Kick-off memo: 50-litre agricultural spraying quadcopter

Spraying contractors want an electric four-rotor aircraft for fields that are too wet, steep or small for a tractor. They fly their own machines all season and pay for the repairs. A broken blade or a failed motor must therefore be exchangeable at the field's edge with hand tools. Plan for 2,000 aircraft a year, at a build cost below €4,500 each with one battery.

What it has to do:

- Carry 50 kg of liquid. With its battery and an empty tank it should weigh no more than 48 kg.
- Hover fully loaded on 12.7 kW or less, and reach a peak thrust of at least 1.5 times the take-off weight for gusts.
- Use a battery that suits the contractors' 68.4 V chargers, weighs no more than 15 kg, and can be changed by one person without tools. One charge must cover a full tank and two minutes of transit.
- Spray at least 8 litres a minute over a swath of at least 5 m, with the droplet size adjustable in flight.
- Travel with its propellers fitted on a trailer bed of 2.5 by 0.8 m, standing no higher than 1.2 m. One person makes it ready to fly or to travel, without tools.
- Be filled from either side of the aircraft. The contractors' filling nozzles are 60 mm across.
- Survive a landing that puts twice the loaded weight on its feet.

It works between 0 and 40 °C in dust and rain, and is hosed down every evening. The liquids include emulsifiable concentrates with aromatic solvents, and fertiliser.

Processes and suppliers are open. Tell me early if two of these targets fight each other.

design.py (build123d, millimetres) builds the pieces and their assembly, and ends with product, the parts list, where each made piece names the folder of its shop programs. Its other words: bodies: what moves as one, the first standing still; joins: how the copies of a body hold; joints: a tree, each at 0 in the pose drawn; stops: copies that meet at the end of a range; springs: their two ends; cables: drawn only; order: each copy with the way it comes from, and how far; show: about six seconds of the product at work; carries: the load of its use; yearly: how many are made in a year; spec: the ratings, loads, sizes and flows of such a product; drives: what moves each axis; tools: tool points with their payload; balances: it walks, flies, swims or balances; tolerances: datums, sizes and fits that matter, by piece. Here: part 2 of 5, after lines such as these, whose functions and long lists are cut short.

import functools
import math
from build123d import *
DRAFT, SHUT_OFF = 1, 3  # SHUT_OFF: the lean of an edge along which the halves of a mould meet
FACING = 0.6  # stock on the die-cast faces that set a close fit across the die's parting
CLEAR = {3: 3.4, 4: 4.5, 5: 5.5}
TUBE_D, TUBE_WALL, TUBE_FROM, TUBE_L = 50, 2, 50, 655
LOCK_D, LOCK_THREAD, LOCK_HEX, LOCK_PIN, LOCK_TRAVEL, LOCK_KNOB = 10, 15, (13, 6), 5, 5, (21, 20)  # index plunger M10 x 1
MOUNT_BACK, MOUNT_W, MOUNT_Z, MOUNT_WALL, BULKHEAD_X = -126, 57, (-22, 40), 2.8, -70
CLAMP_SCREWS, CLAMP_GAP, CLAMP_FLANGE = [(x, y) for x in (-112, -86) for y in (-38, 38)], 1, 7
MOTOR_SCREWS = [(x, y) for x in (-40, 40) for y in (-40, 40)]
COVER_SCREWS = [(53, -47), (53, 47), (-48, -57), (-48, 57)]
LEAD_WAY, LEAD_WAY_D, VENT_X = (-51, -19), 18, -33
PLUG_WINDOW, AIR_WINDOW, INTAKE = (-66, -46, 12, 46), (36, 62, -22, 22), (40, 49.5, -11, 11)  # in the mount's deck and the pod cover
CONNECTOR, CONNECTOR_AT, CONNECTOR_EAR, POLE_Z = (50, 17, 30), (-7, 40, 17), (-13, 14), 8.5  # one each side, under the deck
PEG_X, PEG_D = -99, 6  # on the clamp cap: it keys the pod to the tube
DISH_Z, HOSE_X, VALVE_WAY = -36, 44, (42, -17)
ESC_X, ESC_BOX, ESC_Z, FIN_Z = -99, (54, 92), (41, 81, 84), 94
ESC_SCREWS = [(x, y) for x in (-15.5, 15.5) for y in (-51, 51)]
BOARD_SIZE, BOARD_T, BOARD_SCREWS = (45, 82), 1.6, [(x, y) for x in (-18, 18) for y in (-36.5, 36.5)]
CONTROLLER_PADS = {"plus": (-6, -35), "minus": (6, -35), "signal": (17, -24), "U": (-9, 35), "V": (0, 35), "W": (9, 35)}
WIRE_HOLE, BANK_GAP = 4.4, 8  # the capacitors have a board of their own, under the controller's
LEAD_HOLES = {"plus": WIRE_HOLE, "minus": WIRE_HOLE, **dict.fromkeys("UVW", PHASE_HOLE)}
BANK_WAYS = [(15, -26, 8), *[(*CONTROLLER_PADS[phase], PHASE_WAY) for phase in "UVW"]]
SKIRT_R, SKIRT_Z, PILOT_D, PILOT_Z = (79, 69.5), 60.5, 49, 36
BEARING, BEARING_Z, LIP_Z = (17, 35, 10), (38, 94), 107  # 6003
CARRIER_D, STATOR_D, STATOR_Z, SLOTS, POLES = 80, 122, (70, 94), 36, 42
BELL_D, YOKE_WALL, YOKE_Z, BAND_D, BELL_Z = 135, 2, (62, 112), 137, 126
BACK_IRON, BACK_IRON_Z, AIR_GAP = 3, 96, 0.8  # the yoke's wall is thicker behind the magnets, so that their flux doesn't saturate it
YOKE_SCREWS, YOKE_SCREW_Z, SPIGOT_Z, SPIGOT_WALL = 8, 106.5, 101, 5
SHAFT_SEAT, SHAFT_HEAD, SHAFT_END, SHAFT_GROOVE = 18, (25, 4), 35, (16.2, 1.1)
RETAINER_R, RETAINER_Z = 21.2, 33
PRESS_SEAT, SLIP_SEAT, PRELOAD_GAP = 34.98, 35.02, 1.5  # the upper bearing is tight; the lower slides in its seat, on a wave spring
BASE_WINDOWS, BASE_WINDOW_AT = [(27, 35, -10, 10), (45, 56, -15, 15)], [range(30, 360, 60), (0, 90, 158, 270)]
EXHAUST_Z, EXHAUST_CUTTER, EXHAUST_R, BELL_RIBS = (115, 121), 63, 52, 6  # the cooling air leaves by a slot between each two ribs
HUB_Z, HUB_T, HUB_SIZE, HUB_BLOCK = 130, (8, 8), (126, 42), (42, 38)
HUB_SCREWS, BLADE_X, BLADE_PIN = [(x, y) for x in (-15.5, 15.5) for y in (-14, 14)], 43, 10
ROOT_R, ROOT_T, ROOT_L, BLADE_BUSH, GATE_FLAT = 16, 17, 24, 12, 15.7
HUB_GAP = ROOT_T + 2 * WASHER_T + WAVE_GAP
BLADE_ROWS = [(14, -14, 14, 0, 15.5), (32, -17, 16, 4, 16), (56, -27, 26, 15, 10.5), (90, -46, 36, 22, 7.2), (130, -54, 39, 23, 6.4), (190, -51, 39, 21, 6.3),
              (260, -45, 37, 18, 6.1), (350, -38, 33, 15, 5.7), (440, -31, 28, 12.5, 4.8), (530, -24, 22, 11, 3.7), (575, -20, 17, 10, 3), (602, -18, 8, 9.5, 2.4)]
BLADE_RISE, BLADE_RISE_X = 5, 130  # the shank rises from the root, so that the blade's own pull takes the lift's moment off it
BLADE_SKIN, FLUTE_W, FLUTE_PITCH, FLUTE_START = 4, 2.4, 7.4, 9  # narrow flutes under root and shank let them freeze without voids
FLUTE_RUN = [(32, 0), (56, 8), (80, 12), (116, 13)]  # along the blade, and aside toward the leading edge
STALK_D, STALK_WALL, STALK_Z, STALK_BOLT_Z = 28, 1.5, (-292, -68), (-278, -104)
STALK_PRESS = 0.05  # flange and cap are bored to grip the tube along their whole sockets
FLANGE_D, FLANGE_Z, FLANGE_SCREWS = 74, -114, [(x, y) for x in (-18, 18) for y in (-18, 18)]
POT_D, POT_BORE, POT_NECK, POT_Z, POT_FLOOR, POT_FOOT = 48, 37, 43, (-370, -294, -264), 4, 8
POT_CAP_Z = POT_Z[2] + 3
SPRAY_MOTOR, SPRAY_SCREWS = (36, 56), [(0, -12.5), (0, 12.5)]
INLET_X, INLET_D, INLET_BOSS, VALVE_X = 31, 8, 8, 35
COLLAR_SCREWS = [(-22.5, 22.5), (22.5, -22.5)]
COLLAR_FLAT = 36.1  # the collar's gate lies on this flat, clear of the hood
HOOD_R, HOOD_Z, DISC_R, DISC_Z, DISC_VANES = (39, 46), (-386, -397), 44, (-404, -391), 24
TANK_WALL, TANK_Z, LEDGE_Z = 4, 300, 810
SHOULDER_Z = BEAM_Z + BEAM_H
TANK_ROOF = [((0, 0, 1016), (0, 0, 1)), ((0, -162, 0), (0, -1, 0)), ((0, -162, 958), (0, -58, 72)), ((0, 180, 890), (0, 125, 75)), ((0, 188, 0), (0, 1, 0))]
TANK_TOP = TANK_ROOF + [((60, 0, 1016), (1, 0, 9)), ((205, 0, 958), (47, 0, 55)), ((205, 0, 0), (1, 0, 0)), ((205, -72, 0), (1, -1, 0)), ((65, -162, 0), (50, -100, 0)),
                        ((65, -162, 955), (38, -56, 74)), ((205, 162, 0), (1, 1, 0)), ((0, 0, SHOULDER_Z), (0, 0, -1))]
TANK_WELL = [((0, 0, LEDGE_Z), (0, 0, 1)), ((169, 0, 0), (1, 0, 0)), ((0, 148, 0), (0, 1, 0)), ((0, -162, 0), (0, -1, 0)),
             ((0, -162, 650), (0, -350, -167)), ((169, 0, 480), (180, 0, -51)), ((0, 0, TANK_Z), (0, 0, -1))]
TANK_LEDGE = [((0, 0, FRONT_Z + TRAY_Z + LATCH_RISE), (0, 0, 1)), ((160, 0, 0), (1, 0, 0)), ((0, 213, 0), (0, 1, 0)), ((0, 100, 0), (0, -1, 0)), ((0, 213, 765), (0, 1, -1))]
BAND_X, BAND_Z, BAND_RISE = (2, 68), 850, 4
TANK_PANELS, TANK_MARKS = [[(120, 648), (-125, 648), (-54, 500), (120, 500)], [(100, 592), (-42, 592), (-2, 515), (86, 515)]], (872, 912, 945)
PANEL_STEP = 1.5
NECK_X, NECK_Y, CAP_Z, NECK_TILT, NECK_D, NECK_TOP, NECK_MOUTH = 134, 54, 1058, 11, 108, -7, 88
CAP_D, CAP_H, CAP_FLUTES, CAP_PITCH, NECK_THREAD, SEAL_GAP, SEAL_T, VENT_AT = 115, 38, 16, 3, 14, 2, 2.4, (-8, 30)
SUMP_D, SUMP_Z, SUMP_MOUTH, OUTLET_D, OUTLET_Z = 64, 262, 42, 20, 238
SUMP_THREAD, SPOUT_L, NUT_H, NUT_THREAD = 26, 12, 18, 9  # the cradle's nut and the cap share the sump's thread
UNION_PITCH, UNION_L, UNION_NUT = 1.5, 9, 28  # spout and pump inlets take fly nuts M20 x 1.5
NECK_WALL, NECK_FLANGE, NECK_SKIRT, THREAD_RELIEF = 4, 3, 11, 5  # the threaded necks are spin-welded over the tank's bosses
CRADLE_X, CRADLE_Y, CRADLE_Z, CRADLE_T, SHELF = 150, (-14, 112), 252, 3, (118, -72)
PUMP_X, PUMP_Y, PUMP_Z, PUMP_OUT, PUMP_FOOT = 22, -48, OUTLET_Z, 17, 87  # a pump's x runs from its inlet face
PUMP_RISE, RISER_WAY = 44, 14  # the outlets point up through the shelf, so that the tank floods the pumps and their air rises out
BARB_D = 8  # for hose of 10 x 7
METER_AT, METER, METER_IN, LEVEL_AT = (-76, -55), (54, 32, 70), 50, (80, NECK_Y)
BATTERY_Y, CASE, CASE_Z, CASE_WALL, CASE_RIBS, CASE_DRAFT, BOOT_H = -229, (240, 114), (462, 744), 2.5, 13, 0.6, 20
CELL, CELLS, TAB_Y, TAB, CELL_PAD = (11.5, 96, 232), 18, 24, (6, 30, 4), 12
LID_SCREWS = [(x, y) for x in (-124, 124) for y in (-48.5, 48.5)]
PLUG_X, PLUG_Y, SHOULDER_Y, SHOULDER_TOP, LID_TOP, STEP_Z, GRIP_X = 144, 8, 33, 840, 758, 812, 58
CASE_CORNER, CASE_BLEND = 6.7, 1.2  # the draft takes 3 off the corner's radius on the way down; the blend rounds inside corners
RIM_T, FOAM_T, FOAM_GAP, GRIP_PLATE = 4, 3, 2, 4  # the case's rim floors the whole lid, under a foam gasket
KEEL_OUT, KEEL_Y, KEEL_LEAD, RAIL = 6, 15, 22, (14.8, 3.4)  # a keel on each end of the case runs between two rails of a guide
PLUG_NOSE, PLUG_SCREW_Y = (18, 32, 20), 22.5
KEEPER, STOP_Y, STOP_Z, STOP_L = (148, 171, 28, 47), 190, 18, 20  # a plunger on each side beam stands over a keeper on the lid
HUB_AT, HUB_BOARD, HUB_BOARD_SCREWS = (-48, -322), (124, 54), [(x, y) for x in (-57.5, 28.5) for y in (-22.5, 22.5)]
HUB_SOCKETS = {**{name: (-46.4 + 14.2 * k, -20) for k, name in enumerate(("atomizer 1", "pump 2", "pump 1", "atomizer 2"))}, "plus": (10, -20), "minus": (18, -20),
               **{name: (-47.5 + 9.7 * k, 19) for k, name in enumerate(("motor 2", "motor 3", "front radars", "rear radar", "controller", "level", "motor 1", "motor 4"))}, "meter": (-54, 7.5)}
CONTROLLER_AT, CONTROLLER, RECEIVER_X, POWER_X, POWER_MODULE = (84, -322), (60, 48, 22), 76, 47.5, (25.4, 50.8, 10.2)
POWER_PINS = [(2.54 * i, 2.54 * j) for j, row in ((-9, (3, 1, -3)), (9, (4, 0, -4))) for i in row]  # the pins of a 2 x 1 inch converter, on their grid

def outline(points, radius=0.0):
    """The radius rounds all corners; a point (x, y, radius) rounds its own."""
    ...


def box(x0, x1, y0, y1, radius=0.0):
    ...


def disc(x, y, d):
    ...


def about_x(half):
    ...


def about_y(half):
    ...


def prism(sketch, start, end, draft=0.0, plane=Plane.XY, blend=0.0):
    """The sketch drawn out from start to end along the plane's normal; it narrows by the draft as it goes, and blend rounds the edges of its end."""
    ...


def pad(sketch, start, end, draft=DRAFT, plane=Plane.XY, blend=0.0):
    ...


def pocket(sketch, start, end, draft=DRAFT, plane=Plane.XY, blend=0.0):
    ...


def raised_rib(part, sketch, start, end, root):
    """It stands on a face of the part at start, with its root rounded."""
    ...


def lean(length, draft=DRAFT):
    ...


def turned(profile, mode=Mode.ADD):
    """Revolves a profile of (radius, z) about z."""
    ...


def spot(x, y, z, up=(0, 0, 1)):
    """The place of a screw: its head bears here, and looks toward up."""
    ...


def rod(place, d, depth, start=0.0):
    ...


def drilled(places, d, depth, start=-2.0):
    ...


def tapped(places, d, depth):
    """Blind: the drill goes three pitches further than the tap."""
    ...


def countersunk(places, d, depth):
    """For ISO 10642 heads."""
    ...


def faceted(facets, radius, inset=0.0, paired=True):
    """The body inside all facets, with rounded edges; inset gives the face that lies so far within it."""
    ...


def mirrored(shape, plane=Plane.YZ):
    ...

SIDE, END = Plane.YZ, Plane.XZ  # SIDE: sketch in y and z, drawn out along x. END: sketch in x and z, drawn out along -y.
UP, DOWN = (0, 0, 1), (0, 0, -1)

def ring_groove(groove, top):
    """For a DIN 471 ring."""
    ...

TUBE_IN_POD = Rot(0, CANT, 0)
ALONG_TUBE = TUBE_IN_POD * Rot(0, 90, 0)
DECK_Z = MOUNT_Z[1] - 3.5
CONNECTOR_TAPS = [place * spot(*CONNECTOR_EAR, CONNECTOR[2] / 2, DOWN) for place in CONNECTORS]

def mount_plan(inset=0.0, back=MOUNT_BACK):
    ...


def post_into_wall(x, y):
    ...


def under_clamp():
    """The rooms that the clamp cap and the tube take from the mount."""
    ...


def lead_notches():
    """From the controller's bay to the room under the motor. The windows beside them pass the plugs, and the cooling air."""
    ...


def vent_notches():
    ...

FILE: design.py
@functools.cache
def mount_casting():
    """Open below under the motor, and above over the tube, where the controller sits. Pulled along z."""
    low, top = MOUNT_Z
    bay = prism(box(MOUNT_BACK + 3.5, BULKHEAD_X - 4.5, 3.5 - MOUNT_W, MOUNT_W - 3.5, 3), top, 0, DRAFT)
    floor = TUBE_IN_POD * prism(box(-160, 0, -90, 90), -30, CLAMP_GAP + CLAMP_FLANGE)
    with BuildPart() as mount:
        pad(mount_plan(), low, top)
        pocket(mount_plan(MOUNT_WALL, BULKHEAD_X + 2.5), low, DECK_Z)
        add(bay - floor - rod(ALONG_TUBE, TUBE_D + 7, 160), mode=Mode.SUBTRACT)
        for x, y in COVER_SCREWS:
            add(prism(post_into_wall(x, y), DECK_Z + 1, low, 0.6) & prism(mount_plan(1.5), low, top, DRAFT))
        for x, y in ESC_SCREWS:
            pad(disc(ESC_X + x, y, 7.6), 12, top)
        add([*under_clamp(), *lead_notches(), *vent_notches()], mode=Mode.SUBTRACT)
        pocket(disc(0, 0, PILOT_D + 0.5), top, DECK_Z, 3)
        pocket(box(*AIR_WINDOW, 8), top, DECK_Z, 3)
        for tap in CONNECTOR_TAPS:
            pad(disc(tap.position.X, tap.position.Y, 8), DECK_Z + 1, tap.position.Z, 3)
        for x, y in MOTOR_SCREWS:
            pocket(disc(x, y, CLEAR[5] + 0.4), top, DECK_Z, 3)
    return mount.part


MOUNT_TAPS = [([spot(x, y, MOUNT_Z[0], DOWN) for x, y in COVER_SCREWS], 4, 11), ([spot(ESC_X + x, y, MOUNT_Z[1]) for x, y in ESC_SCREWS], 3, 8)]
CLAMP_TAPS = [TUBE_IN_POD * spot(x, y, CLAMP_GAP, DOWN) for x, y in CLAMP_SCREWS]


def make_motor_mount():
    with BuildPart() as mount:
        add(mount_casting())
        for places, d, depth in MOUNT_TAPS:
            tapped(places, d, depth)
        drilled(CLAMP_TAPS, 5, CLAMP_FLANGE + 0.5)
        drilled(CONNECTOR_TAPS, 3, 9)
    return mount.part


CAP_BOTTOM = -29


def make_clamp_cap():
    """Its x is the tube's axis. Pulled along z, parted at its top."""
    x0, x1, seat = MOUNT_BACK + 0.5, BULKHEAD_X - 3, -CLAMP_GAP - CLAMP_FLANGE
    axis = Rot(0, 90, 0)
    with BuildPart() as cap:
        pad(box(x0, x1, 1 - MOUNT_W, MOUNT_W - 1, 4), -CLAMP_GAP, CAP_BOTTOM)
        add(prism(box(x0 + 3.3, x1 - 3.3, 4.3 - MOUNT_W, MOUNT_W - 4.3, 3), CAP_BOTTOM, seat, DRAFT) - rod(axis, TUBE_D + 7, 160), mode=Mode.SUBTRACT)
        add(rod(axis, TUBE_D, 160), mode=Mode.SUBTRACT)
        pad(disc(PEG_X, 0, PEG_D - 0.05), -TUBE_D / 2 - 0.5, TUBE_WALL + 0.5 - TUBE_D / 2)
        for x, y in CLAMP_SCREWS:
            pocket(disc(x, y, CLEAR[5] + 0.5), -CLAMP_GAP, seat, 2)
    return cap.part


def make_pod_cover():
    """The pale cover under the mount. The motor draws its air through it; on the rear pods it carries the stalk."""
    top = MOUNT_Z[0]
    with BuildPart() as cover:
        pad(mount_plan(0, BULKHEAD_X + 1.5), top, top - 3, 3)
        turned([(0, top - 1), (63, top - 1), (63, top - 3), (61, top - 3, 1.5), (53, DISH_Z), (0, DISH_Z)])
        turned([(0, top), (59, top), (51.4, DISH_Z + 3, 1.5), (0, DISH_Z + 3)], Mode.SUBTRACT)
        for x, y in COVER_SCREWS:
            pocket(disc(x, y, CLEAR[4] + 0.2), top, top - 3, 2)
        for x, y, d in [(0, 0, 14), (HOSE_X, 0, 12), (*VALVE_WAY, 4), *[(x, y, 4.8) for x, y in FLANGE_SCREWS]]:
            pocket(disc(x, y, d), DISH_Z + 3, DISH_Z, 2)
        for angle in range(45, 360, 45):
            pocket(Rot(0, 0, angle) * box(*INTAKE, 4), DISH_Z + 3, DISH_Z, 2)
    return cover.part


BOARD_Z = ESC_Z[1] - 1
BANK_Z = BOARD_Z - BOARD_T - BANK_GAP
BOARD_TAPS = [spot(x, y, BOARD_Z, DOWN) for x, y in BOARD_SCREWS]


@functools.cache
def controller_cover_casting():
    """The controller's heat sink: the board hangs under its roof."""
    (w, l), (low, ceiling, top) = ESC_BOX, ESC_Z
    with BuildPart() as cover:
        pad(box(-w / 2, w / 2, 1 - MOUNT_W, MOUNT_W - 1, 4), low, low + 3.5, 2)
        pad(box(-w / 2 + 0.3, w / 2 - 0.3, -l / 2, l / 2, 5), low + 1, top)
        for y in (-l / 2, l / 2):
            pad(box(-11, 11, y - 7, y + 7, 3), low + 1, top - 12, 2)
            pocket(box(-8.5, 8.5, y - 4.5, y + 4.5, 2), low, top - 15, 2)
        for y in range(-24, 25, 12):
            pad(box(4 - w / 2, w / 2 - 4, y - 1.6, y + 1.6), top, FIN_Z - 2, 3)
        pocket(box(2.6 - w / 2, w / 2 - 2.6, 2.6 - l / 2, l / 2 - 2.6, 3), low, ceiling)
        for y in (CONTROLLER_PADS["plus"][1], CONTROLLER_PADS["U"][1]):  # room for the ends of the leads
            pocket(box(-13.5, 13.5, y - 4.5, y + 4.5, 2), ceiling, ceiling + 1.2, 10)
        for x, y in BOARD_SCREWS:
            pad(disc(x, y, 8.5), top, FIN_Z, 3)
            pad(disc(x, y, 7), ceiling, BOARD_Z, 5)
        for x, y in ESC_SCREWS:
            pocket(disc(x, y, CLEAR[3] + 0.3), low + 3.5, low, 2)
    return cover.part


def make_controller_cover():
    with BuildPart() as cover:
        add(controller_cover_casting())
        tapped(BOARD_TAPS, 3, 8)
    return cover.part


GASKET = (ESC_BOX[0] / 2, MOUNT_W - 1), (ESC_BOX[0] / 2 - 3.2, ESC_BOX[1] / 2 - 2)
GASKET_T = 1.2


def make_controller_gasket():
    (x, y), (u, v) = GASKET
    with BuildPart() as gasket:
        pad(box(-x, x, -y, y, 4), 0, GASKET_T, 0)
        pocket(box(-u, u, -v, v, 3), 0, GASKET_T, 0)
        drilled([spot(x, y, GASKET_T) for x, y in ESC_SCREWS], CLEAR[3], 2)
    return gasket.part


def bare_board(size, holes, ways=()):
    with BuildPart() as board:
        pad(box(-size[0] / 2, size[0] / 2, -size[1] / 2, size[1] / 2), 0, BOARD_T, 0)
        drilled([spot(x, y, BOARD_T) for x, y in holes], 3.2, 2)
        for x, y, d in ways:
            pocket(disc(x, y, d), 0, BOARD_T, 0)
    return board.part


def make_controller_board():
    return bare_board(BOARD_SIZE, BOARD_SCREWS, [(*CONTROLLER_PADS[name], d) for name, d in LEAD_HOLES.items()])


def make_capacitor_board():
    """The supply leads are soldered through both boards; the other leads pass through its holes."""
    return bare_board(BOARD_SIZE, BOARD_SCREWS, [(*CONTROLLER_PADS[name], WIRE_HOLE) for name in ("plus", "minus")] + BANK_WAYS)


def make_connector_half(fixed):
    """Mated along x. One corner is cut off as a key; the fixed half has an ear for its screw."""
    x, y, z = (size / 2 for size in CONNECTOR)
    key = lambda out: outline([(-y + out, -z + out), (y - 3 - out, -z + out), (y - out, 3 + out - z), (y - out, z - out), (-y + out, z - out)], 1)
    with BuildPart() as half:
        if fixed:
            pad(key(0), -x, 0, 0, SIDE)
            pocket(key(1.5), -12, 0, 0, SIDE)
            pad(box(CONNECTOR_EAR[0] - 5, CONNECTOR_EAR[0] + 5, y - 1, CONNECTOR_EAR[1] + 4), z - 3, z, 0)
            drilled([spot(*CONNECTOR_EAR, z)], CLEAR[3], 4)
        else:
            pad(key(0), 0, x, 0, SIDE)
            pad(key(1.55), -11.5, 0, 0, SIDE)
    return half.part


def make_hub_board():
    return bare_board(HUB_BOARD, HUB_BOARD_SCREWS, [(*HUB_SOCKETS[pole], 3) for pole in ("plus", "minus")] + [(POWER_X + x, y, 1.5) for x, y in POWER_PINS])


# Motor

BASE_TAPS = [spot(x, y, MOUNT_Z[1], DOWN) for x, y in MOTOR_SCREWS]
RETAINER_TAPS = [Rot(0, 0, a) * spot(RETAINER_R, 0, PILOT_Z, DOWN) for a in (60, 180, 300)]
SEAT_TOP = BEARING_Z[1] + BEARING[2]
SEAT_PROFILE = [(SLIP_SEAT / 2 + 0.5, PILOT_Z), (SLIP_SEAT / 2, PILOT_Z + 0.5), (SLIP_SEAT / 2, BEARING_Z[1] - 2), (PRESS_SEAT / 2, BEARING_Z[1] - 1), (PRESS_SEAT / 2, SEAT_TOP)]


@functools.cache
def base_casting():
    """Pulled along z, parted at the foot of the skirt."""
    low, (wide, narrow), under = MOUNT_Z[1], SKIRT_R, SKIRT_Z - 2.8
    carrier, back = CARRIER_D / 2, ESC_X + ESC_BOX[0] / 2 + 0.5
    with BuildPart() as room:
        turned([(0, low), (wide - 2.8, low), (wide - 2.9, low + 2.5), (narrow - 1.5, under), (0, under)])
        add(prism(box(back + 2.8, 100, -100, 100), low, under, 2), mode=Mode.INTERSECT)
    with BuildPart() as base:
        turned([(0, low), (wide, low), (wide - 0.1, low + 3), (narrow, SKIRT_Z), (0, SKIRT_Z)])
        pad(box(back - 2, -50, -46, 46), low, low + 2.5, 3)
        add(prism(box(back, 100, -100, 100), low, SKIRT_Z, DRAFT), mode=Mode.INTERSECT)
        add(room.part, mode=Mode.SUBTRACT)
        turned([(carrier - 2.6, SKIRT_Z), (carrier + 2.4, SKIRT_Z), (carrier + 2.2, STATOR_Z[0] + 0.4), (carrier + 0.7, STATOR_Z[0] + 0.4), (carrier + 0.3, STATOR_Z[1]), (carrier - 2, STATOR_Z[1])])
        turned([(0, PILOT_Z), (PILOT_D / 2 + 0.3, PILOT_Z), (PILOT_D / 2 + 0.7, under), (22, SKIRT_Z), (21.2, LIP_Z), (0, LIP_Z)])
        with PolarLocations(0, 6):
            add(prism(box(20, carrier - 1, -1.6, 1.6), SKIRT_Z, 86, 1.2))
        for x, y in MOTOR_SCREWS:
            pad(disc(x, y, 9.4), under, low)
        pocket(disc(0, 0, BEARING[1] - 0.7), PILOT_Z, SEAT_TOP, 0.6)
        pocket(disc(0, 0, 30), SEAT_TOP, LIP_Z, 3)
        pocket(disc(*LEAD_WAY, LEAD_WAY_D), under, SKIRT_Z, 3)
        for window, angles in zip(BASE_WINDOWS, BASE_WINDOW_AT):  # the cooling air rises inside the stator and over its coils
            for angle in angles:
                pocket(Rot(0, 0, angle) * box(*window, 3.5), under, SKIRT_Z, 3)
    return base.part


def make_motor_base():
    low, carrier = MOUNT_Z[1], CARRIER_D / 2 - 0.03
    with BuildPart() as base:
        add(base_casting())
        turned([(0, PILOT_Z), *SEAT_PROFILE, (0, SEAT_TOP)], Mode.SUBTRACT)
        turned([(PILOT_D / 2, PILOT_Z), (30, PILOT_Z), (30, low), (PILOT_D / 2, low)], Mode.SUBTRACT)
        turned([(carrier - 0.5, STATOR_Z[1]), (carrier, STATOR_Z[1] - 0.5), (carrier, STATOR_Z[0]), (50, STATOR_Z[0]), (50, STATOR_Z[1])], Mode.SUBTRACT)
        drilled(BASE_TAPS, 5, SKIRT_Z - low + 1)
        tapped(RETAINER_TAPS, 3, 7)
    return base.part


SPACER = (22, BEARING[0] + 0.2, BEARING_Z[1] - BEARING_Z[0] - BEARING[2])


def make_bearing_spacer():
    """Between the inner rings."""
    with BuildPart() as spacer:
        turned([(SPACER[1] / 2, 0), (SPACER[0] / 2, 0), (SPACER[0] / 2, SPACER[2]), (SPACER[1] / 2, SPACER[2])])
    return spacer.part


def make_bearing_cover():
    r, seat = BEARING[1] / 2 - 0.15, BEARING_Z[0] - PRELOAD_GAP
    with BuildPart() as cover:
        turned([(0, RETAINER_Z - 1.5), (14, RETAINER_Z - 1.5), (16, RETAINER_Z), (PILOT_D / 2 - 0.1, RETAINER_Z), (PILOT_D / 2, PILOT_Z), (r, PILOT_Z), (r - 0.05, seat),
                (14.2, seat), (14, RETAINER_Z + 1), (0, RETAINER_Z + 1)])
        with PolarLocations(RETAINER_R, 3, 60):
            pocket(disc(0, 0, CLEAR[3] + 0.1), PILOT_Z, RETAINER_Z)
    return cover.part


HUB_TAPS = [spot(x, y, HUB_Z) for x, y in HUB_SCREWS]
YOKE_PLACES = [Rot(0, 0, k * 360 / YOKE_SCREWS) * spot(BELL_D / 2, 0, YOKE_SCREW_Z, (1, 0, 0)) for k in range(YOKE_SCREWS)]
SPIGOT_R, BELL_BOSS_Z = BELL_D / 2 - YOKE_WALL - 0.02, 114
YOKE_BORE = [(BELL_D / 2 - wall, z) for wall, z in ((YOKE_WALL, YOKE_Z[1]), (YOKE_WALL, BACK_IRON_Z), (BACK_IRON, BACK_IRON_Z), (BACK_IRON, YOKE_Z[0]))]


@functools.cache
def bell_casting():
    """Its ribs work as the motor's fan. Pulled along z, parted under the band."""
    band, inner, under = BAND_D / 2 + 0.6, SPIGOT_R - SPIGOT_WALL, BELL_Z - 2.5
    with BuildPart() as bell:
        turned([(8.2, SEAT_TOP - FACING), (11, SEAT_TOP - FACING), (11.1, LIP_Z + 2), (13, LIP_Z + 2), (13.3, HUB_Z - 3), (26, HUB_Z - 3), (28, under), (inner - 1.5, under), (inner, under - 1.5), (inner + 0.4, SPIGOT_Z),
                (SPIGOT_R + 0.3, SPIGOT_Z), (SPIGOT_R + 0.5, YOKE_Z[1]), (band, YOKE_Z[1]), (band - 0.2, BELL_Z - 2), (band - 2.2, BELL_Z), (30, BELL_Z), (28, HUB_Z), (28 - FACING / 2, HUB_Z + FACING), (8.7, HUB_Z + FACING)])
        with PolarLocations(0, BELL_RIBS, 30):
            add(prism(box(12, inner + 2, -1.3, 1.3), under, 114, 1.5))
            add(prism(box(12, 29, -1.4, 1.4), HUB_Z - 2, under, 1.5))
        for x, y in HUB_SCREWS:
            pad(disc(x, y, 9.2), HUB_Z - 2, BELL_BOSS_Z)
    return bell.part


def make_bell_cap():
    with BuildPart() as bell:
        add(bell_casting())
        drilled([spot(0, 0, HUB_Z)], BELL_D, 0)  # the propeller's seat, and the hub's end: their distance sets the circlip's play
        drilled([spot(0, 0, SEAT_TOP, DOWN)], BEARING[1], 0)
        drilled([spot(0, 0, HUB_Z)], SHAFT_SEAT, 40)
        turned([(SPIGOT_R - 0.5, SPIGOT_Z), (SPIGOT_R, SPIGOT_Z + 0.5), (SPIGOT_R, YOKE_Z[1]), (80, YOKE_Z[1]), (80, SPIGOT_Z)], Mode.SUBTRACT)
        turned([(BAND_D / 2, YOKE_Z[1]), (BAND_D / 2, BELL_Z), (80, BELL_Z), (80, YOKE_Z[1])], Mode.SUBTRACT)
        drilled(HUB_TAPS, 5, 20)
        drilled(YOKE_PLACES, 3, 8.5)
        with PolarLocations(EXHAUST_R + EXHAUST_CUTTER / 2, BELL_RIBS):
            pocket(disc(0, 0, EXHAUST_CUTTER), *EXHAUST_Z, 0)
    return bell.part


def make_rotor_yoke():
    """The steel ring that closes the magnets' flux."""
    r = BELL_D / 2
    with BuildPart() as yoke:
        turned([*YOKE_BORE, (r, YOKE_Z[0]), (r, YOKE_Z[1])])
        drilled(YOKE_PLACES, CLEAR[3], 4)
    return yoke.part


JOURNAL_R, PRESS_R = BEARING[0] / 2 + 0.005, SHAFT_SEAT / 2 + 0.025
SHAFT_PROFILE = [(0, SHAFT_END), (JOURNAL_R - 0.6, SHAFT_END), (JOURNAL_R, SHAFT_END + 0.6), (JOURNAL_R, SEAT_TOP + 1), (PRESS_R, SEAT_TOP + 3), (PRESS_R, HUB_Z),
                 (SHAFT_HEAD[0] / 2, HUB_Z), (SHAFT_HEAD[0] / 2, HUB_Z + SHAFT_HEAD[1] - 0.6), (SHAFT_HEAD[0] / 2 - 0.6, HUB_Z + SHAFT_HEAD[1]), (0, HUB_Z + SHAFT_HEAD[1])]


def make_rotor_shaft():
    """Its head takes the thrust from the bell, and centres the hub."""
    with BuildPart() as shaft:
        turned(SHAFT_PROFILE)
        ring_groove(SHAFT_GROOVE, BEARING_Z[0])
    return shaft.part


def make_stator():
    bore, r = CARRIER_D / 2, STATOR_D / 2
    tooth = [(bore + 5, -1.7), (r - 2, -1.7), (r - 0.15, -4.2), (r - 0.15, 4.2), (r - 2, 1.7), (bore + 5, 1.7)]
    turn = lambda x, y, a: (x * math.cos(a) - y * math.sin(a), x * math.sin(a) + y * math.cos(a))
    with BuildPart() as stator:
        pad(outline([turn(x, y, k * math.tau / SLOTS) for k in range(SLOTS) for x, y in tooth]), *STATOR_Z, 0)
        pocket(disc(0, 0, CARRIER_D), *STATOR_Z, 0)
    return stator.part


def make_winding():
    """The end turns of the coils, above or below the stack."""
    with BuildPart() as turns:
        turned([(CARRIER_D / 2 + 5, 0), (STATOR_D / 2 - 3, 0), (STATOR_D / 2 - 3, 3), (STATOR_D / 2 - 5, 5), (CARRIER_D / 2 + 7, 5), (CARRIER_D / 2 + 5, 3)])
    return turns.part


def make_magnet_ring():
    inner, outer = STATOR_D / 2 + AIR_GAP, BELL_D / 2 - BACK_IRON - 0.03
    corners = [(r * math.cos(a), r * math.sin(a)) for k in range(POLES) for r, f in ((inner, -0.42), (inner, 0.42), (outer - 0.8, 0.5)) for a in [(k + f) * math.tau / POLES]]
    with BuildPart() as ring:
        pad(disc(0, 0, 2 * outer), *STATOR_Z, 0)
        pocket(outline(corners), *STATOR_Z, 0)
    return ring.part


# Propeller

HUB_CORNER = [(HUB_SIZE[0] / 2, HUB_SIZE[1] / 2 - 3), (18, HUB_SIZE[1] / 2 + 2)]
HUB_OUTLINE = about_x([*HUB_CORNER, *[(-x, y) for x, y in reversed(HUB_CORNER)]])
HUB_RADIUS = 16
HUB_HOLES = {"lower": (SHAFT_HEAD[0] + 0.2, 8), "upper": (14, BLADE_PIN)}  # middle, pivots
HUB_EYES = {"lower": [], "upper": [(0, y, 6) for y in (-15, 15)]}


def hub_plate(which, thick):
    middle, pivot = HUB_HOLES[which]
    with BuildPart() as plate:
        pad(outline(HUB_OUTLINE, HUB_RADIUS), 0, thick, 0)
        drilled([spot(0, 0, thick)], middle, thick)
        drilled([spot(x, 0, thick) for x in (-BLADE_X, BLADE_X)], pivot, thick)
        drilled([spot(x, y, thick) for x, y in HUB_SCREWS], CLEAR[5], thick)
        for x, y, d in HUB_EYES[which]:
            drilled([spot(x, y, thick)], d, thick)
    return plate.part


def make_lower_hub_plate():
    return hub_plate("lower", HUB_T[0])


def make_upper_hub_plate():
    return hub_plate("upper", HUB_T[1])


def hub_block_section():
    x, y = HUB_BLOCK[0] / 2, HUB_BLOCK[1] / 2
    return about_x([(x, y), (8, y), (6, y - 3), (-6, y - 3), (-8, y), (-x, y)]), about_x([(x - 3, 7), (10, 8), (6, y - 6), (-6, y - 6), (-10, 8), (3 - x, 7)])


def make_hub_block():
    outside, hollow = hub_block_section()
    with BuildPart() as block:
        pad(outline(outside), 0, HUB_GAP, 0)
        pocket(outline(hollow), 0, HUB_GAP, 0)
        drilled([spot(x, y, HUB_GAP) for x, y in HUB_SCREWS], CLEAR[5], HUB_GAP)
    return block.part


CHORD_STEPS = (0, 0.015, 0.06, 0.15, 0.3, 0.5, 0.7, 0.87, 1)


def blade_camber(x, chord):
    return 0.04 * chord * min(1, max(0.01, (x - BLADE_ROWS[0][0]) / 76))


def blade_skin(row, side, lower=0.0):
    """The upper (1) or lower (-1) curve of a section, from the leading edge back. It is thickest at 27% of the chord; both edges keep a land of 1 mm."""
    x, trail, lead, pitch, thick = row
    chord = lead - trail
    camber, rise = blade_camber(x, chord), BLADE_RISE * min(1, max(0, (x - ROOT_L) / (BLADE_RISE_X - ROOT_L))) - lower
    height = lambda t: rise + (lead - t * chord) * math.tan(math.radians(pitch)) + 4 * camber * t * (1 - t) + side * (0.5 + (thick / 2 - 0.5) * 2.94 * math.sqrt(t) * (1 - t) ** 1.35)
    return Edge.make_spline([Vector(x, lead - t * chord, height(t)) for t in CHORD_STEPS], parameters=[math.sqrt(t) for t in CHORD_STEPS])


def blade_section(top, under):
    return Wire([top, Edge.make_line(top @ 1, under @ 1), under, Edge.make_line(under @ 0, top @ 0)])


def blade_flute(lane):
    """A flute follows the pull, and has round ends. The two outer ones go on round the eye, up to a rib behind the pin."""
    y = lane * FLUTE_PITCH
    with BuildSketch() as flute:
        with BuildLine() as run:
            if abs(lane) > 1:
                CenterArc((0, 0), abs(y), math.copysign(90, y), math.copysign(76, y))
            FilletPolyline((0 if abs(lane) > 1 else FLUTE_START, y), *[(x, y + aside) for x, aside in FLUTE_RUN], radius=20)
        SlotArc(run.wire(), FLUTE_W)
    return flute.sketch


@functools.cache
def make_blade():
    """For the rotors that turn anticlockwise. Root and shank carry 4.3 kN of pull at full speed."""
    with BuildSketch() as root:
        Circle(ROOT_R)
        add(outline(about_x([(0, ROOT_R), (ROOT_L - 4, ROOT_R), (ROOT_L, ROOT_R - 4)])))
        add(box(-GATE_FLAT, ROOT_L, -ROOT_R, ROOT_R), mode=Mode.INTERSECT)
    under_skin = Solid.make_loft([blade_section(blade_skin(row, 1, BLADE_SKIN), blade_skin(row, -1, 30)) for row in BLADE_ROWS])
    under_skin += prism(box(-ROOT_R, ROOT_L - 2, -ROOT_R, ROOT_R), -ROOT_T, ROOT_T / 2 - BLADE_SKIN)
    flutes = [prism(blade_flute(lane), -ROOT_T / 2 - 2, 20, 0.6) & under_skin for lane in (-1.5, -0.5, 0.5, 1.5)]
    with BuildPart() as blade:
        add(Solid.make_loft([blade_section(blade_skin(row, 1), blade_skin(row, -1)) for row in BLADE_ROWS]))
        for way in (1, -1):
            pad(root.sketch, 0, way * ROOT_T / 2)
        add(flutes, mode=Mode.SUBTRACT)
        drilled([spot(0, 0, ROOT_T / 2)], BLADE_BUSH, ROOT_T)
    return blade.part


def make_clockwise_blade():
    with BuildPart() as blade:
        add(mirror(make_blade(), about=Plane.XZ, mode=Mode.PRIVATE).fix())
    return blade.part


# Atomizer

STALK_BOLTS = [spot(0, r, z, (0, 1, 0)) for r, z in zip((POT_D / 2 + 0.5, 18), STALK_BOLT_Z)]


def stalk_seat(mouth, end):
    """The profile of a bored socket, from its lead-in inward."""
    r = (STALK_D - STALK_PRESS) / 2
    return [(r + 0.5, mouth), (r, mouth + math.copysign(1.5, end - mouth)), (r, end)]


FLANGE_SEAT, CAP_SEAT = stalk_seat(FLANGE_Z, STALK_Z[1]), stalk_seat(POT_CAP_Z, POT_Z[1])


@functools.cache
def stalk_flange_moulding():
    r, bore, waist, belt = FLANGE_D / 2, STALK_D / 2, STALK_Z[1] - 22, DISH_Z - 22
    with BuildPart() as flange:
        turned([(8, STALK_Z[1]), (bore - 0.7, STALK_Z[1]), (bore - 0.2, FLANGE_Z), (17.85, FLANGE_Z), (18.1, waist), (r - 0.4, belt), (r, DISH_Z), (r - 3, DISH_Z), (r - 3.4, belt + 1),
                (18.6, waist + 7), (16.6, waist + 7), (16.3, STALK_Z[1] + 3), (8.2, STALK_Z[1] + 3)])
        with BuildPart(mode=Mode.PRIVATE) as cone:
            turned([(0, DISH_Z), (r - 1, DISH_Z), (r - 1, belt), (17, waist), (0, waist)])
        for x, y in FLANGE_SCREWS:
            add(prism(disc(x, y, 8.4), DISH_Z, waist, -0.6) & cone.part)
            pocket(disc(x, y, 3.6), DISH_Z, belt - 12, 0.5)
    return flange.part


def make_stalk_flange():
    with BuildPart() as flange:
        add(stalk_flange_moulding())
        turned([(0, FLANGE_Z), *FLANGE_SEAT, (0, STALK_Z[1])], Mode.SUBTRACT)
        drilled(STALK_BOLTS[1:], CLEAR[4], 40)
    return flange.part


def make_stalk():
    with BuildPart() as stalk:
        pad(disc(0, 0, STALK_D), *STALK_Z, 0)
        pocket(disc(0, 0, STALK_D - 2 * STALK_WALL), *STALK_Z, 0)
        drilled(STALK_BOLTS, CLEAR[4], 50)
    return stalk.part


@functools.cache
def pot_cap_moulding():
    _, low, neck = POT_Z
    bore, top = STALK_D / 2, POT_CAP_Z
    with BuildPart() as cap:
        turned([(bore - 0.2, top), (bore - 0.5, low), (POT_BORE / 2 - 0.5, low), (POT_BORE / 2 - 0.2, neck), (POT_NECK / 2 + 0.2, neck), (POT_NECK / 2 + 0.5, low),
                (POT_D / 2 + 0.6, low), (POT_D / 2 + 0.25, neck), (POT_D / 2 - 2, top)])
    return cap.part


def make_pot_cap():
    with BuildPart() as cap:
        add(pot_cap_moulding())
        turned([(0, POT_CAP_Z), *CAP_SEAT, (0, POT_Z[1])], Mode.SUBTRACT)
        drilled(STALK_BOLTS[:1], CLEAR[4], 52)
    return cap.part


def make_motor_pot():
    """Holds the atomizer's motor, which is bedded in thermal paste, and sheds its heat."""
    bottom, shoulder, top = POT_Z
    with BuildPart() as pot:
        turned([(6, bottom), (POT_NECK / 2, bottom), (POT_NECK / 2, bottom + POT_FOOT), (POT_D / 2, bottom + POT_FOOT), (POT_D / 2, shoulder), (POT_NECK / 2, shoulder), (POT_NECK / 2, top),
                (POT_BORE / 2, top), (POT_BORE / 2, bottom + POT_FLOOR), (6, bottom + POT_FLOOR)])
        drilled([spot(x, y, bottom, DOWN) for x, y in SPRAY_SCREWS], CLEAR[3], POT_FLOOR + 1)
        drilled(STALK_BOLTS[:1], CLEAR[4], 52)
    return pot.part


INLET = spot(INLET_X, 0, POT_Z[0] + INLET_BOSS)


@functools.cache
def hood_moulding():
    (r, rim), (step, low), top = HOOD_R, HOOD_Z, POT_Z[0]
    with BuildPart() as hood:
        turned([(5, top), (r - 2, top), (r - 0.3, top - 2), (r, step, 1.2), (rim - 1, step - 6), (rim, low),
                (rim - 2.2, low), (rim - 3, step - 7, 1.2), (r - 2.2, step - 1), (r - 2.5, top - 2.5, 1.2), (5.1, top - 2.5)])
        pad(disc(INLET_X, 0, INLET_D + 5), top - 2, top + INLET_BOSS)
        pocket(disc(INLET_X, 0, INLET_D - 0.5), top - 2.5, top + INLET_BOSS)
        for x, y in SPRAY_SCREWS + COLLAR_SCREWS:
            pocket(disc(x, y, CLEAR[3] + 0.1), top - 2.5, top)
    return hood.part


def make_hood():
    with BuildPart() as hood:
        add(hood_moulding())
        drilled([INLET], INLET_D, INLET_BOSS + 3)  # for the valve's 8 mm stem
    return hood.part

def make_feed_collar():
    # A funnel inside the hood leads the liquid to the middle of the disc
    r, top, step = HOOD_R[0], POT_Z[0] - 2.5, HOOD_Z[0] - 1
    wall = lambda z: r - 2.5 + 0.3 * (top - z) / (top - step) - 0.15
    with BuildPart() as cone:
        turned([(0, top), (r - 3, top), (r - 3, step + 2.6), (12, step - 5.4), (0, step - 5.4)])
    with BuildPart() as collar:
        turned([(wall(top - 2), top - 2), (wall(step + 2), step + 2), (12, step - 6, 0.8), (11.8, step - 11), (10.2, step - 11), (10.4, step - 4.6), (r - 4.2, step + 3.4, 0.8), (r - 4.1, top - 2)])
        for x, y in COLLAR_SCREWS:
            add(prism(disc(x, y, 6.8), step - 1, top, DRAFT) & cone.part)
            pocket(disc(x, y, 2.4), top, top - 10, 0.5)
        pocket(box(COLLAR_FLAT - lean(top - step - 2), r + 5, -10, 10), top, step)
    return collar.part


def flatted(d):
    """A shaft of d with its driving flat."""
    return disc(0, 0, d) & box(-d, d / 2 - 0.6, -d, d)


def make_disc():
    low, hub = DISC_Z
    with BuildPart() as wheel:
        turned([(0, low), (DISC_R, low), (DISC_R - 0.1, low + 2.5), (6.1, low + 2.5), (5.9, hub), (0, hub)])
        with PolarLocations(0, DISC_VANES):
            add(prism(box(14, DISC_R - 0.5, -0.7, 0.7), low + 2.5, low + 4.5, 3))
        pocket(flatted(5.3), hub, low, 0.55)
    return wheel.part


# Tank

NECKS = [Location((side * NECK_X, NECK_Y, CAP_Z), (0, side * NECK_TILT, 90 - 90 * side)) for side in (1, -1)]
NECK_TOPS = [neck * Pos(0, 0, NECK_TOP) for neck in NECKS]
SUMP = spot(0, NECK_Y, SUMP_Z, DOWN)


def stub(d, length, radius):
    """A round boss that ends on z = 0 with a rounded edge."""
    with BuildPart() as boss:
        pad(disc(0, 0, d), -length, 0, 0)
        fillet(boss.edges().sort_by(Axis.Z)[-1], radius)
    return boss.part


def tank_body(inset):
    boss = lambda place, d, length: place * Pos(0, 0, -NECK_FLANGE - inset) * stub(d - 2 * (NECK_WALL + inset), length, 3.5 - inset / 4)
    lumps = [faceted(TANK_TOP, 14, inset), faceted(TANK_WELL, 12, inset), faceted(TANK_LEDGE, 10, inset), *[boss(top, NECK_D, 120) for top in NECK_TOPS]]
    sump = boss(SUMP, SUMP_D, 60)
    with BuildPart() as body:
        add(lumps)
        fillet(new_edges(*lumps, combined=body.part).filter_by(lambda edge: (edge @ 0.5).Y > TANK_ROOF[1][0][1] + inset + 0.01), 4 + inset)
        add(sump)
        fillet(body.edges(Select.NEW), 1 + inset)
    return body.part


def tank_panels(inset):
    """Two panels, one on the other, stiffen each side of the well."""
    well = TANK_WELL[1][0][0] - inset
    # They stand proud instead of sunk, which would lock the mould
    panels = [prism(offset(outline(points, 16), -inset / 3), well + PANEL_STEP * k - 0.5, well + PANEL_STEP * (k + 1), 50, SIDE) for k, points in enumerate(TANK_PANELS)]
    return [*panels, *[mirrored(panel) for panel in panels]]


def tank_bands(inset):
    """Two raised bands stiffen the roof."""
    near, far = BAND_X
    proud = [(tuple(Vector(point) + Vector(normal).normalized() * BAND_RISE), normal) for point, normal in TANK_ROOF]
    band = faceted([*proud, ((near, 0, 0), (-1, 0, 0)), ((far, 0, 0), (1, 0, 0)), ((0, 0, BAND_Z), (0, 0, -1))], 12, inset, False)
    return [band, mirrored(band)]


def tank_skin():
    """Parted across y, through the necks. The level ticks stand on the right band."""
    back = BAND_RISE - TANK_ROOF[1][0][1]
    lumps = [tank_body(0), *tank_bands(0), *tank_panels(0)]
    with BuildPart() as skin:
        add(lumps)
        for z in TANK_MARKS:
            pad(box(18, 46, z - 1.2, z + 1.2), back - 1, back + 0.7, 10, END)
    return skin.part


def make_tank():
    room = tank_body(TANK_WALL) + tank_bands(TANK_WALL) + tank_panels(TANK_WALL)
    with BuildPart() as tank:
        add(tank_skin())
        add(room, mode=Mode.SUBTRACT)
        drilled(NECK_TOPS, NECK_MOUTH + 1, NECK_FLANGE + TANK_WALL + 1)
        drilled([SUMP], SUMP_MOUTH + 1, NECK_FLANGE + TANK_WALL + 1)
    return tank.part


def threaded_neck(d, mouth, thread):
    """Its face is at z = 0; the plain skirt lies under the thread's root."""
    r, boss, end = d / 2, d / 2 - NECK_WALL, thread + NECK_SKIRT
    with BuildPart() as neck:
        turned([(mouth / 2, 0), (r - 1.5, 0), (r, -1.5), (r, -thread), (r - 1.9, -thread), (r - 2.05, -end), (boss + lean(end, 0.55), -end), (boss, -NECK_FLANGE), (mouth / 2, -NECK_FLANGE)])
    return neck.part


def make_filler_neck():
    return threaded_neck(NECK_D, NECK_MOUTH, NECK_THREAD)


def make_sump_neck():
    return threaded_neck(SUMP_D, SUMP_MOUTH, SUMP_THREAD)


def flutes(d, count, start, end):
    with BuildPart() as ribs:
        with PolarLocations(0, count):
            add(prism(outline(about_x([(d / 2 - 2, 5), (d / 2 + 1.2, 3)])), start, end, DRAFT))
    return ribs.part


def make_filler_cap():
    """Its top is at z = 0. The thread is 108 x 3."""
    r, bore, roof = CAP_D / 2, NECK_D / 2, NECK_TOP + SEAL_GAP
    with BuildPart() as cap:
        turned([(0, -2), (r - 4.4, -2), (r - 3.4, 0), (r - 1.6, 0), (r - 0.6, -1), (r, 4 - CAP_H), (r + 1, 2.5 - CAP_H), (r + 1, -CAP_H), (bore + 0.4, -CAP_H), (bore + 0.2, NECK_TOP - NECK_THREAD),
                (bore, NECK_TOP - NECK_THREAD), (bore, roof), (0, roof)])
        add(flutes(CAP_D - 0.8, CAP_FLUTES, -CAP_H, -4))
        pad(box(-r + 2.5, r - 2.5, -1.6, 1.6), -2, 6, 2)  # the grip
        pad(disc(0, 0, 26), -2, 3, 3)
        pocket(disc(0, 0, 20), roof, 0, 3)
        pad(disc(r - 9, 0, 7), -2, 7, 3)  # the tether's post
        pocket(disc(r - 9, 0, 3), 7, -1, 1)
        pocket(disc(*VENT_AT, 5), -2, roof, 0)
    return cap.part


def seal(outer, inner):
    with BuildPart() as ring:
        pad(disc(0, 0, outer), 0, SEAL_T, 0)
        pocket(disc(0, 0, inner), 0, SEAL_T, 0)
    return ring.part


SEALS = {"cap": (NECK_D + 0.2, NECK_MOUTH + 7), "sump": (SUMP_D + 0.2, SUMP_MOUTH + 5)}


def make_cap_seal():
    return seal(*SEALS["cap"])


def make_sump_seal():
    return seal(*SEALS["sump"])


def make_vent():
    with BuildPart() as vent:
        turned([(1, -5), (3.1, -4), (3.1, -3), (2.5, -3), (2.5, 0), (4.5, 0), (4.5, 2), (2, 3), (2, 14), (1, 14)])
    return vent.part


def sieve(mouth, flange, depth, barb=0.0):
    """It hangs in a neck by its flange; mesh covers the windows."""
    r = mouth / 2 - 0.35
    catch = [(mouth / 2 + barb, -NECK_FLANGE - 0.5), (r, -NECK_FLANGE)] if barb else []
    with BuildPart() as basket:
        turned([(0, -depth), (r - 6, -depth), (r, -6), *catch, (r, 0), (flange / 2, 0), (flange / 2, 1.2), (r - 1.2, 1.2), (r - 1.2, -6), (r - 7.1, 1.2 - depth), (0, 1.2 - depth)])
        with PolarLocations(0, 8):
            add(prism(box(r - 10, r, -1.5, 1.5), 8 - depth, -8), mode=Mode.SUBTRACT)
    return basket.part


def make_basket():
    return sieve(NECK_MOUTH, NECK_MOUTH + 6, 90)


def make_strainer():
    return sieve(SUMP_MOUTH, SUMP_MOUTH + 4, 60, 0.4)


SUMP_CAP = (SUMP_D + 7, NECK_THREAD + 1.5, SEAL_GAP + 3)  # across, rim and roof from the sump's face
SPOUT_END = SUMP_CAP[2] + SPOUT_L


def make_sump_cap():
    """Its z points down from the sump's face. The thread is 64 x 3, and that of the spout M20 x 1.5."""
    d, rim, roof = SUMP_CAP
    r, bore, spout = d / 2, SUMP_D / 2, OUTLET_D / 2
    with BuildPart() as cap:
        turned([(spout - 3.3, SEAL_GAP), (bore, SEAL_GAP), (bore, -NECK_THREAD), (bore + 0.2, -NECK_THREAD), (bore + 0.35, -rim), (r, -rim),
                (r - 0.5, roof - 1), (r - 1.5, roof), (spout, roof), (spout, SPOUT_END - 0.8), (spout - 0.8, SPOUT_END), (spout - 3.5, SPOUT_END)])
        add(flutes(d - 0.8, 10, -rim, roof - 2))
    return cap.part


def make_cradle_nut():
    """It clamps the cradle under the tank, so that the sump cap can come off alone. Its z points down from the cradle."""
    r, bore, start = SUMP_CAP[0] / 2, SUMP_D / 2, NUT_H - NUT_THREAD
    with BuildPart() as nut:
        turned([(bore + 0.35, 0), (r, 0), (r - 0.3, NUT_H), (bore, NUT_H), (bore, start), (bore + 0.2, start)])
        add(flutes(2 * r - 0.8, 10, 0, NUT_H - 3))
    return nut.part


# Pumps and their cradle

PUMPS = [Pos(0, PUMP_Y, PUMP_Z) * Rot(0, 0, a) * Pos(PUMP_X, 0, 0) for a in (0, 180)]
PUMP_TOP = TANK_Z - CRADLE_T - PUMP_Z
PUMP_TAPS, METER_TAPS, LEVEL_HOLES = [(PUMP_FOOT, y) for y in (-14, 14)], [(0, 0), (22, 8)], [(0, y) for y in (-21, 21)]
PUMP_HOLES = [(side * (PUMP_X + x), PUMP_Y + y) for side in (1, -1) for x, y in PUMP_TAPS]
METER_HOLES = [(METER_AT[0] + x, METER_AT[1] + y) for x, y in METER_TAPS]
LEVEL_BOSSES = [(LEVEL_AT[0] + x, LEVEL_AT[1] + y) for x, y in LEVEL_HOLES]
LEVEL_Z, LEVEL_EAR = TANK_Z - CRADLE_T - 9, 2.5


def under_shelf():
    half = SHELF[0] + lean(TANK_Z - CRADLE_T - CRADLE_Z, 3)
    return prism(box(-half, half, SHELF[1] - 8, CRADLE_Y[0] + 12), CRADLE_Z, TANK_Z - CRADLE_T, 3)


def make_cradle():
    """A tray, open below, that a nut on the sump clamps under the tank. Two fences keep it square."""
    (back, front), (shelf, end), under = CRADLE_Y, SHELF, TANK_Z - CRADLE_T
    with BuildPart() as cradle:
        pad(box(-CRADLE_X, CRADLE_X, back, front, 16), CRADLE_Z, TANK_Z, 3, blend=1.5 * CRADLE_T)
        pocket(box(CRADLE_T - CRADLE_X, CRADLE_X - CRADLE_T, back + CRADLE_T, front - CRADLE_T, 13), CRADLE_Z, under, 3, blend=CRADLE_T / 2)
        add(under_shelf(), mode=Mode.SUBTRACT)
        pad(box(-shelf, shelf, end, back + 8, 6), under, TANK_Z, 3)
        for side in (1, -1):
            raised_rib(cradle, box(side * 124.5 - 1.5, side * 124.5 + 1.5, NECK_Y - 25, NECK_Y + 35), TANK_Z, TANK_Z + 14, 1)
            for x in (62, 90):
                raised_rib(cradle, box(side * x - 1.3, side * x + 1.3, end + 2, NECK_Y - 30), under, under - 10, 1)
        for x, y in LEVEL_BOSSES:
            pad(disc(x, y, 7.5), under, LEVEL_Z)
            pocket(disc(x, y, 2.9), LEVEL_Z, under + 1, 0.5)
        for x, y, d in [(0, NECK_Y, SUMP_D + 2), *[(side * (PUMP_X + PUMP_OUT), PUMP_Y, RISER_WAY) for side in (1, -1)], *[(x, y, CLEAR[4]) for x, y in PUMP_HOLES + METER_HOLES]]:
            pocket(disc(x, y, d + 0.1), under, TANK_Z)
    return cradle.part


def make_pump():
    """Head, motor with its driver, and foot. The inlet is on the axis, and the outlet leaves the top of the head."""
    with BuildPart() as pump:
        for d, start, end in ((OUTLET_D, -SPOUT_L, 0), (60, 0, 32), (52, 32, 40), (46, 40, 104), (34, 104, 110)):
            pad(disc(0, 0, d), start, end, 0, SIDE)
        pad(box(PUMP_FOOT - 9, PUMP_FOOT + 9, -19, 19, 3), 0, PUMP_TOP, 0)
        add(rod(spot(PUMP_OUT, 0, PUMP_RISE), BARB_D, 20))
        pocket(disc(0, 0, 50), 6, 26, 0, SIDE)
        pocket(disc(0, 0, 12), -SPOUT_L, 6, 0, SIDE)
        pocket(disc(0, 0, 8.05), 26, 60, 0, SIDE)
        drilled([spot(PUMP_OUT, 0, PUMP_RISE)], BARB_D - 2, 24)
        drilled([spot(x, y, PUMP_TOP) for x, y in PUMP_TAPS], 4, 10)
    return pump.part


def make_impeller():
    with BuildPart() as wheel:
        pad(disc(0, 0, 8), 23, 59.9, 0, SIDE)
        pad(disc(0, 0, 46), 23, 25.9, 0, SIDE)
        for k in range(6):
            pad(Rot(0, 0, 60 * k) * box(7, 22.5, -1, 1), 7, 23, 0, SIDE)
    return wheel.part


UNION_X, ELBOW_RISE = PUMP_X - SPOUT_L + UNION_L, SUMP_Z - SPOUT_END + UNION_L - OUTLET_Z


def make_suction_tee():
    """Two fly nuts with O-rings along x, and a barb for 13 mm hose along y."""
    with BuildPart() as tee:
        pad(disc(0, 0, 20), -UNION_X, UNION_X, 0, SIDE)
        for side in (1, -1):
            pad(disc(0, 0, UNION_NUT), side * (UNION_X - UNION_L - 2), side * UNION_X, 0, SIDE)
        pad(disc(0, 0, 14), 0, -32, 0, END)
        pocket(disc(0, 0, 12), -UNION_X, UNION_X, 0, SIDE)
        pocket(disc(0, 0, 10), 0, -32, 0, END)
        drilled([spot(side * UNION_X, 0, 0, (side, 0, 0)) for side in (1, -1)], OUTLET_D, UNION_L)
    return tee.part


def make_elbow():
    """A fly nut with an O-ring above, and a barb for 13 mm hose toward -y."""
    with BuildPart() as elbow:
        pad(disc(0, 0, 22), -9, ELBOW_RISE, 0)
        pad(disc(0, 0, UNION_NUT), ELBOW_RISE - UNION_L + 0.5, ELBOW_RISE, 0)
        pad(disc(0, 0, 14), 0, 32, 0, END)
        pocket(disc(0, 0, 12), -6, ELBOW_RISE, 0)
        pocket(disc(0, 0, 10), 0, 32, 0, END)
        drilled([spot(0, 0, ELBOW_RISE)], OUTLET_D, UNION_L)
    return elbow.part


METER_PORTS = (-14, 14)


def make_flow_meter():
    """Two channels: in at the back, out at the top."""
    w, d, h = METER
    with BuildPart() as meter:
        pad(box(-w / 2, w / 2, -d / 2, d / 2, 5), 0, h, 0)
        for x in METER_PORTS:
            pad(disc(x, 0, BARB_D), h, h + 14, 0)
            pad(disc(x, METER_IN, BARB_D), 0, d / 2 + 14, 0, END)
            pocket(disc(x, 0, BARB_D - 2), METER_IN - 6, h + 14, 0)
            pocket(disc(x, METER_IN, BARB_D - 2.5), 0, d / 2 + 14, 0, END)
        drilled([spot(x, y, 0, DOWN) for x, y in METER_TAPS], 4, 8)
    return meter.part


def make_level_sensor():
    with BuildPart() as sensor:
        pad(disc(0, 0, 28), -7, TANK_Z - CRADLE_T - LEVEL_Z, 0)
        pad(box(-5, 5, -26, 26, 4), -LEVEL_EAR, 0, 0)
        drilled([spot(x, y, 0) for x, y in LEVEL_HOLES], 3.8, 4)
    return sensor.part


# Battery. Its pieces are drawn at their height above the floor, about the pack's upright axis.

CASE_FLOOR = CASE_Z[0] + CASE_WALL
CASE_FOOT = [size / 2 - lean(CASE_Z[1] - CASE_Z[0], CASE_DRAFT) for size in CASE]
TAB_TOP, LID_Z = CASE_FLOOR + CELL[2] + TAB[2], CASE_Z[1] + FOAM_GAP
LID_SEAT, LID_X, LID_Y, SHOULDER_X = LID_Z + 3, CASE[0] / 2 + 9, CASE[1] / 2 + 3, PLUG_X + 22
KEEPER_Z = SHOULDER_Z + STOP_Z - LOCK_PIN / 2 - 0.3
RIM = about_y([(LID_X, -LID_Y), (LID_X, PLUG_Y - SHOULDER_Y), (SHOULDER_X, PLUG_Y - SHOULDER_Y), (SHOULDER_X, KEEPER[2] - 8), (KEEPER[1], KEEPER[2] - 2), (KEEPER[1], KEEPER[3]), (LID_X, KEEPER[3]), (LID_X, LID_Y)])
MOUTH = about_y([(x, y) for u, v in [(size / 2 - CASE_WALL for size in CASE)] for x, y in
                 ((u, -v), (u, PLUG_Y - 28), (PLUG_X + 15, PLUG_Y - 28), (PLUG_X + 15, PLUG_Y + 28), (u, PLUG_Y + 28), (u, v))])
CASE_RIB = [(2.5, 1), (2.5, 0), (1.6, 0, 0.6), (1.6, -2.5), (-1.6, -2.5), (-1.6, 0, 0.6), (-2.5, 0), (-2.5, 1)]
PLUG_SCREWS = [spot(side * PLUG_X, PLUG_Y + y, CASE_Z[1] - RIM_T, DOWN) for side in (1, -1) for y in (-PLUG_SCREW_Y, PLUG_SCREW_Y)]


def is_upright(edge):
    return abs((edge % 0.5).Z) > 0.9


def keels(inset):
    """They narrow downward with the case, and end in a lead-in."""
    top, knee = CASE_Z[1], CASE_Z[0] + BOOT_H + KEEL_LEAD + 2
    plan = lambda less: box(CASE[0] / 2 - 20, CASE[0] / 2 + KEEL_OUT - less, PLUG_Y - KEEL_Y + less, PLUG_Y + KEEL_Y - less)
    with BuildPart() as keel:
        pad(plan(inset), top, knee, CASE_DRAFT)
        pad(plan(inset + lean(top - knee, CASE_DRAFT)), knee, knee - KEEL_LEAD, 14)
        fillet(keel.edges().filter_by(is_upright).filter_by(lambda edge: edge.center().X > CASE[0] / 2 - 5), CASE_BLEND)
    return [keel.part, mirrored(keel.part)]


def make_battery_case():
    """Its rim carries the plugs, and rests on the guides."""
    (x, y), (low, top) = (CASE[0] / 2, CASE[1] / 2), CASE_Z
    slant = lean(top - low - BOOT_H, CASE_DRAFT)
    with BuildPart() as case:
        pad(box(-x, x, -y, y, CASE_CORNER), top, low, CASE_DRAFT, blend=CASE_WALL + 1)
        add(keels(0))
        fillet(case.edges(Select.NEW).filter_by(lambda edge: edge.length > 2 * KEEL_LEAD), CASE_BLEND)
        pad(outline(RIM, 3), top, top - RIM_T, 2)
        fillet(case.edges(Select.NEW).filter_by_position(Axis.Z, low, top - 1), CASE_BLEND)
        for k in range(CASE_RIBS):
            at = (k - CASE_RIBS // 2) * 17
            add(Solid.extrude((Pos(at, -y, top) * outline(CASE_RIB)).face(), (0, slant, low + BOOT_H - top)))
        for u, v in LID_SCREWS:
            pad(box(u - math.copysign(8, u), u + math.copysign(4.6, u), v - 4, v + 4, 2), top, top - 14)
            pad(disc(u, v, 6), top, LID_Z, 3)  # the lid stops on these, with the foam squeezed by a third
            pocket(disc(u, v, 2.9), LID_Z, top - 12, 0.5)
        pocket(box(CASE_WALL - x, x - CASE_WALL, CASE_WALL - y, y - CASE_WALL, CASE_CORNER - CASE_WALL), top, CASE_FLOOR, CASE_DRAFT, blend=CASE_BLEND)
        add(keels(CASE_WALL), mode=Mode.SUBTRACT)
        for side in (1, -1):
            pocket(Pos(side * PLUG_X, PLUG_Y) * nose_plan(0.2), top - RIM_T, top, -1)
        countersunk(PLUG_SCREWS, 4, RIM_T)
    return case.part


def make_battery_gasket():
    with BuildPart() as gasket:
        pad(outline(RIM, 3), 0, FOAM_T, 0)
        pocket(outline(MOUTH, 2), 0, FOAM_T, 0)
        drilled([spot(x, y, FOAM_T) for x, y in LID_SCREWS], 6, FOAM_T)
    return gasket.part


def make_battery_boot():
    (x, y), low = (size + lean(BOOT_H, CASE_DRAFT) + 0.05 for size in CASE_FOOT), CASE_Z[0]
    with BuildPart() as boot:
        pad(box(-x - 3.5, x + 3.5, -y - 3.5, y + 3.5, 6), low + BOOT_H, low - 3)
        pocket(box(-x, x, -y, y, CASE_CORNER - 3), low + BOOT_H, low, CASE_DRAFT)
        pocket(box(14 - x, x - 14, 14 - y, y - 14, 6), low, low - 3, 3)
    return boot.part


def make_cell():
    with BuildPart() as cell:
        pad(box(-CELL[0] / 2, CELL[0] / 2, -CELL[1] / 2, CELL[1] / 2), 0, CELL[2], 0)
        for y in (-TAB_Y, TAB_Y):
            pad(box(-TAB[0] / 2, TAB[0] / 2, y - TAB[1] / 2, y + TAB[1] / 2), CELL[2], CELL[2] + TAB[2], 0)
    return cell.part


LINK = (CELL[0] + TAB[0] - 2, TAB[1] - 2, 1.5)


def make_cell_link():
    with BuildPart() as link:
        pad(box(-LINK[0] / 2, LINK[0] / 2, -LINK[1] / 2, LINK[1] / 2, 1.5), 0, LINK[2], 0)
    return link.part


PAD_SIZE = (CELL[2] - 20, CELL[1] - 6)


def make_cell_pad():
    with BuildPart() as foam:
        pad(box(-PAD_SIZE[0] / 2, PAD_SIZE[0] / 2, -PAD_SIZE[1] / 2, PAD_SIZE[1] / 2, 5), 0, CELL_PAD, 0)
    return foam.part


BMS_Z, STEP_TOP = LID_TOP - CASE_WALL - 11, STEP_Z - GRIP_PLATE
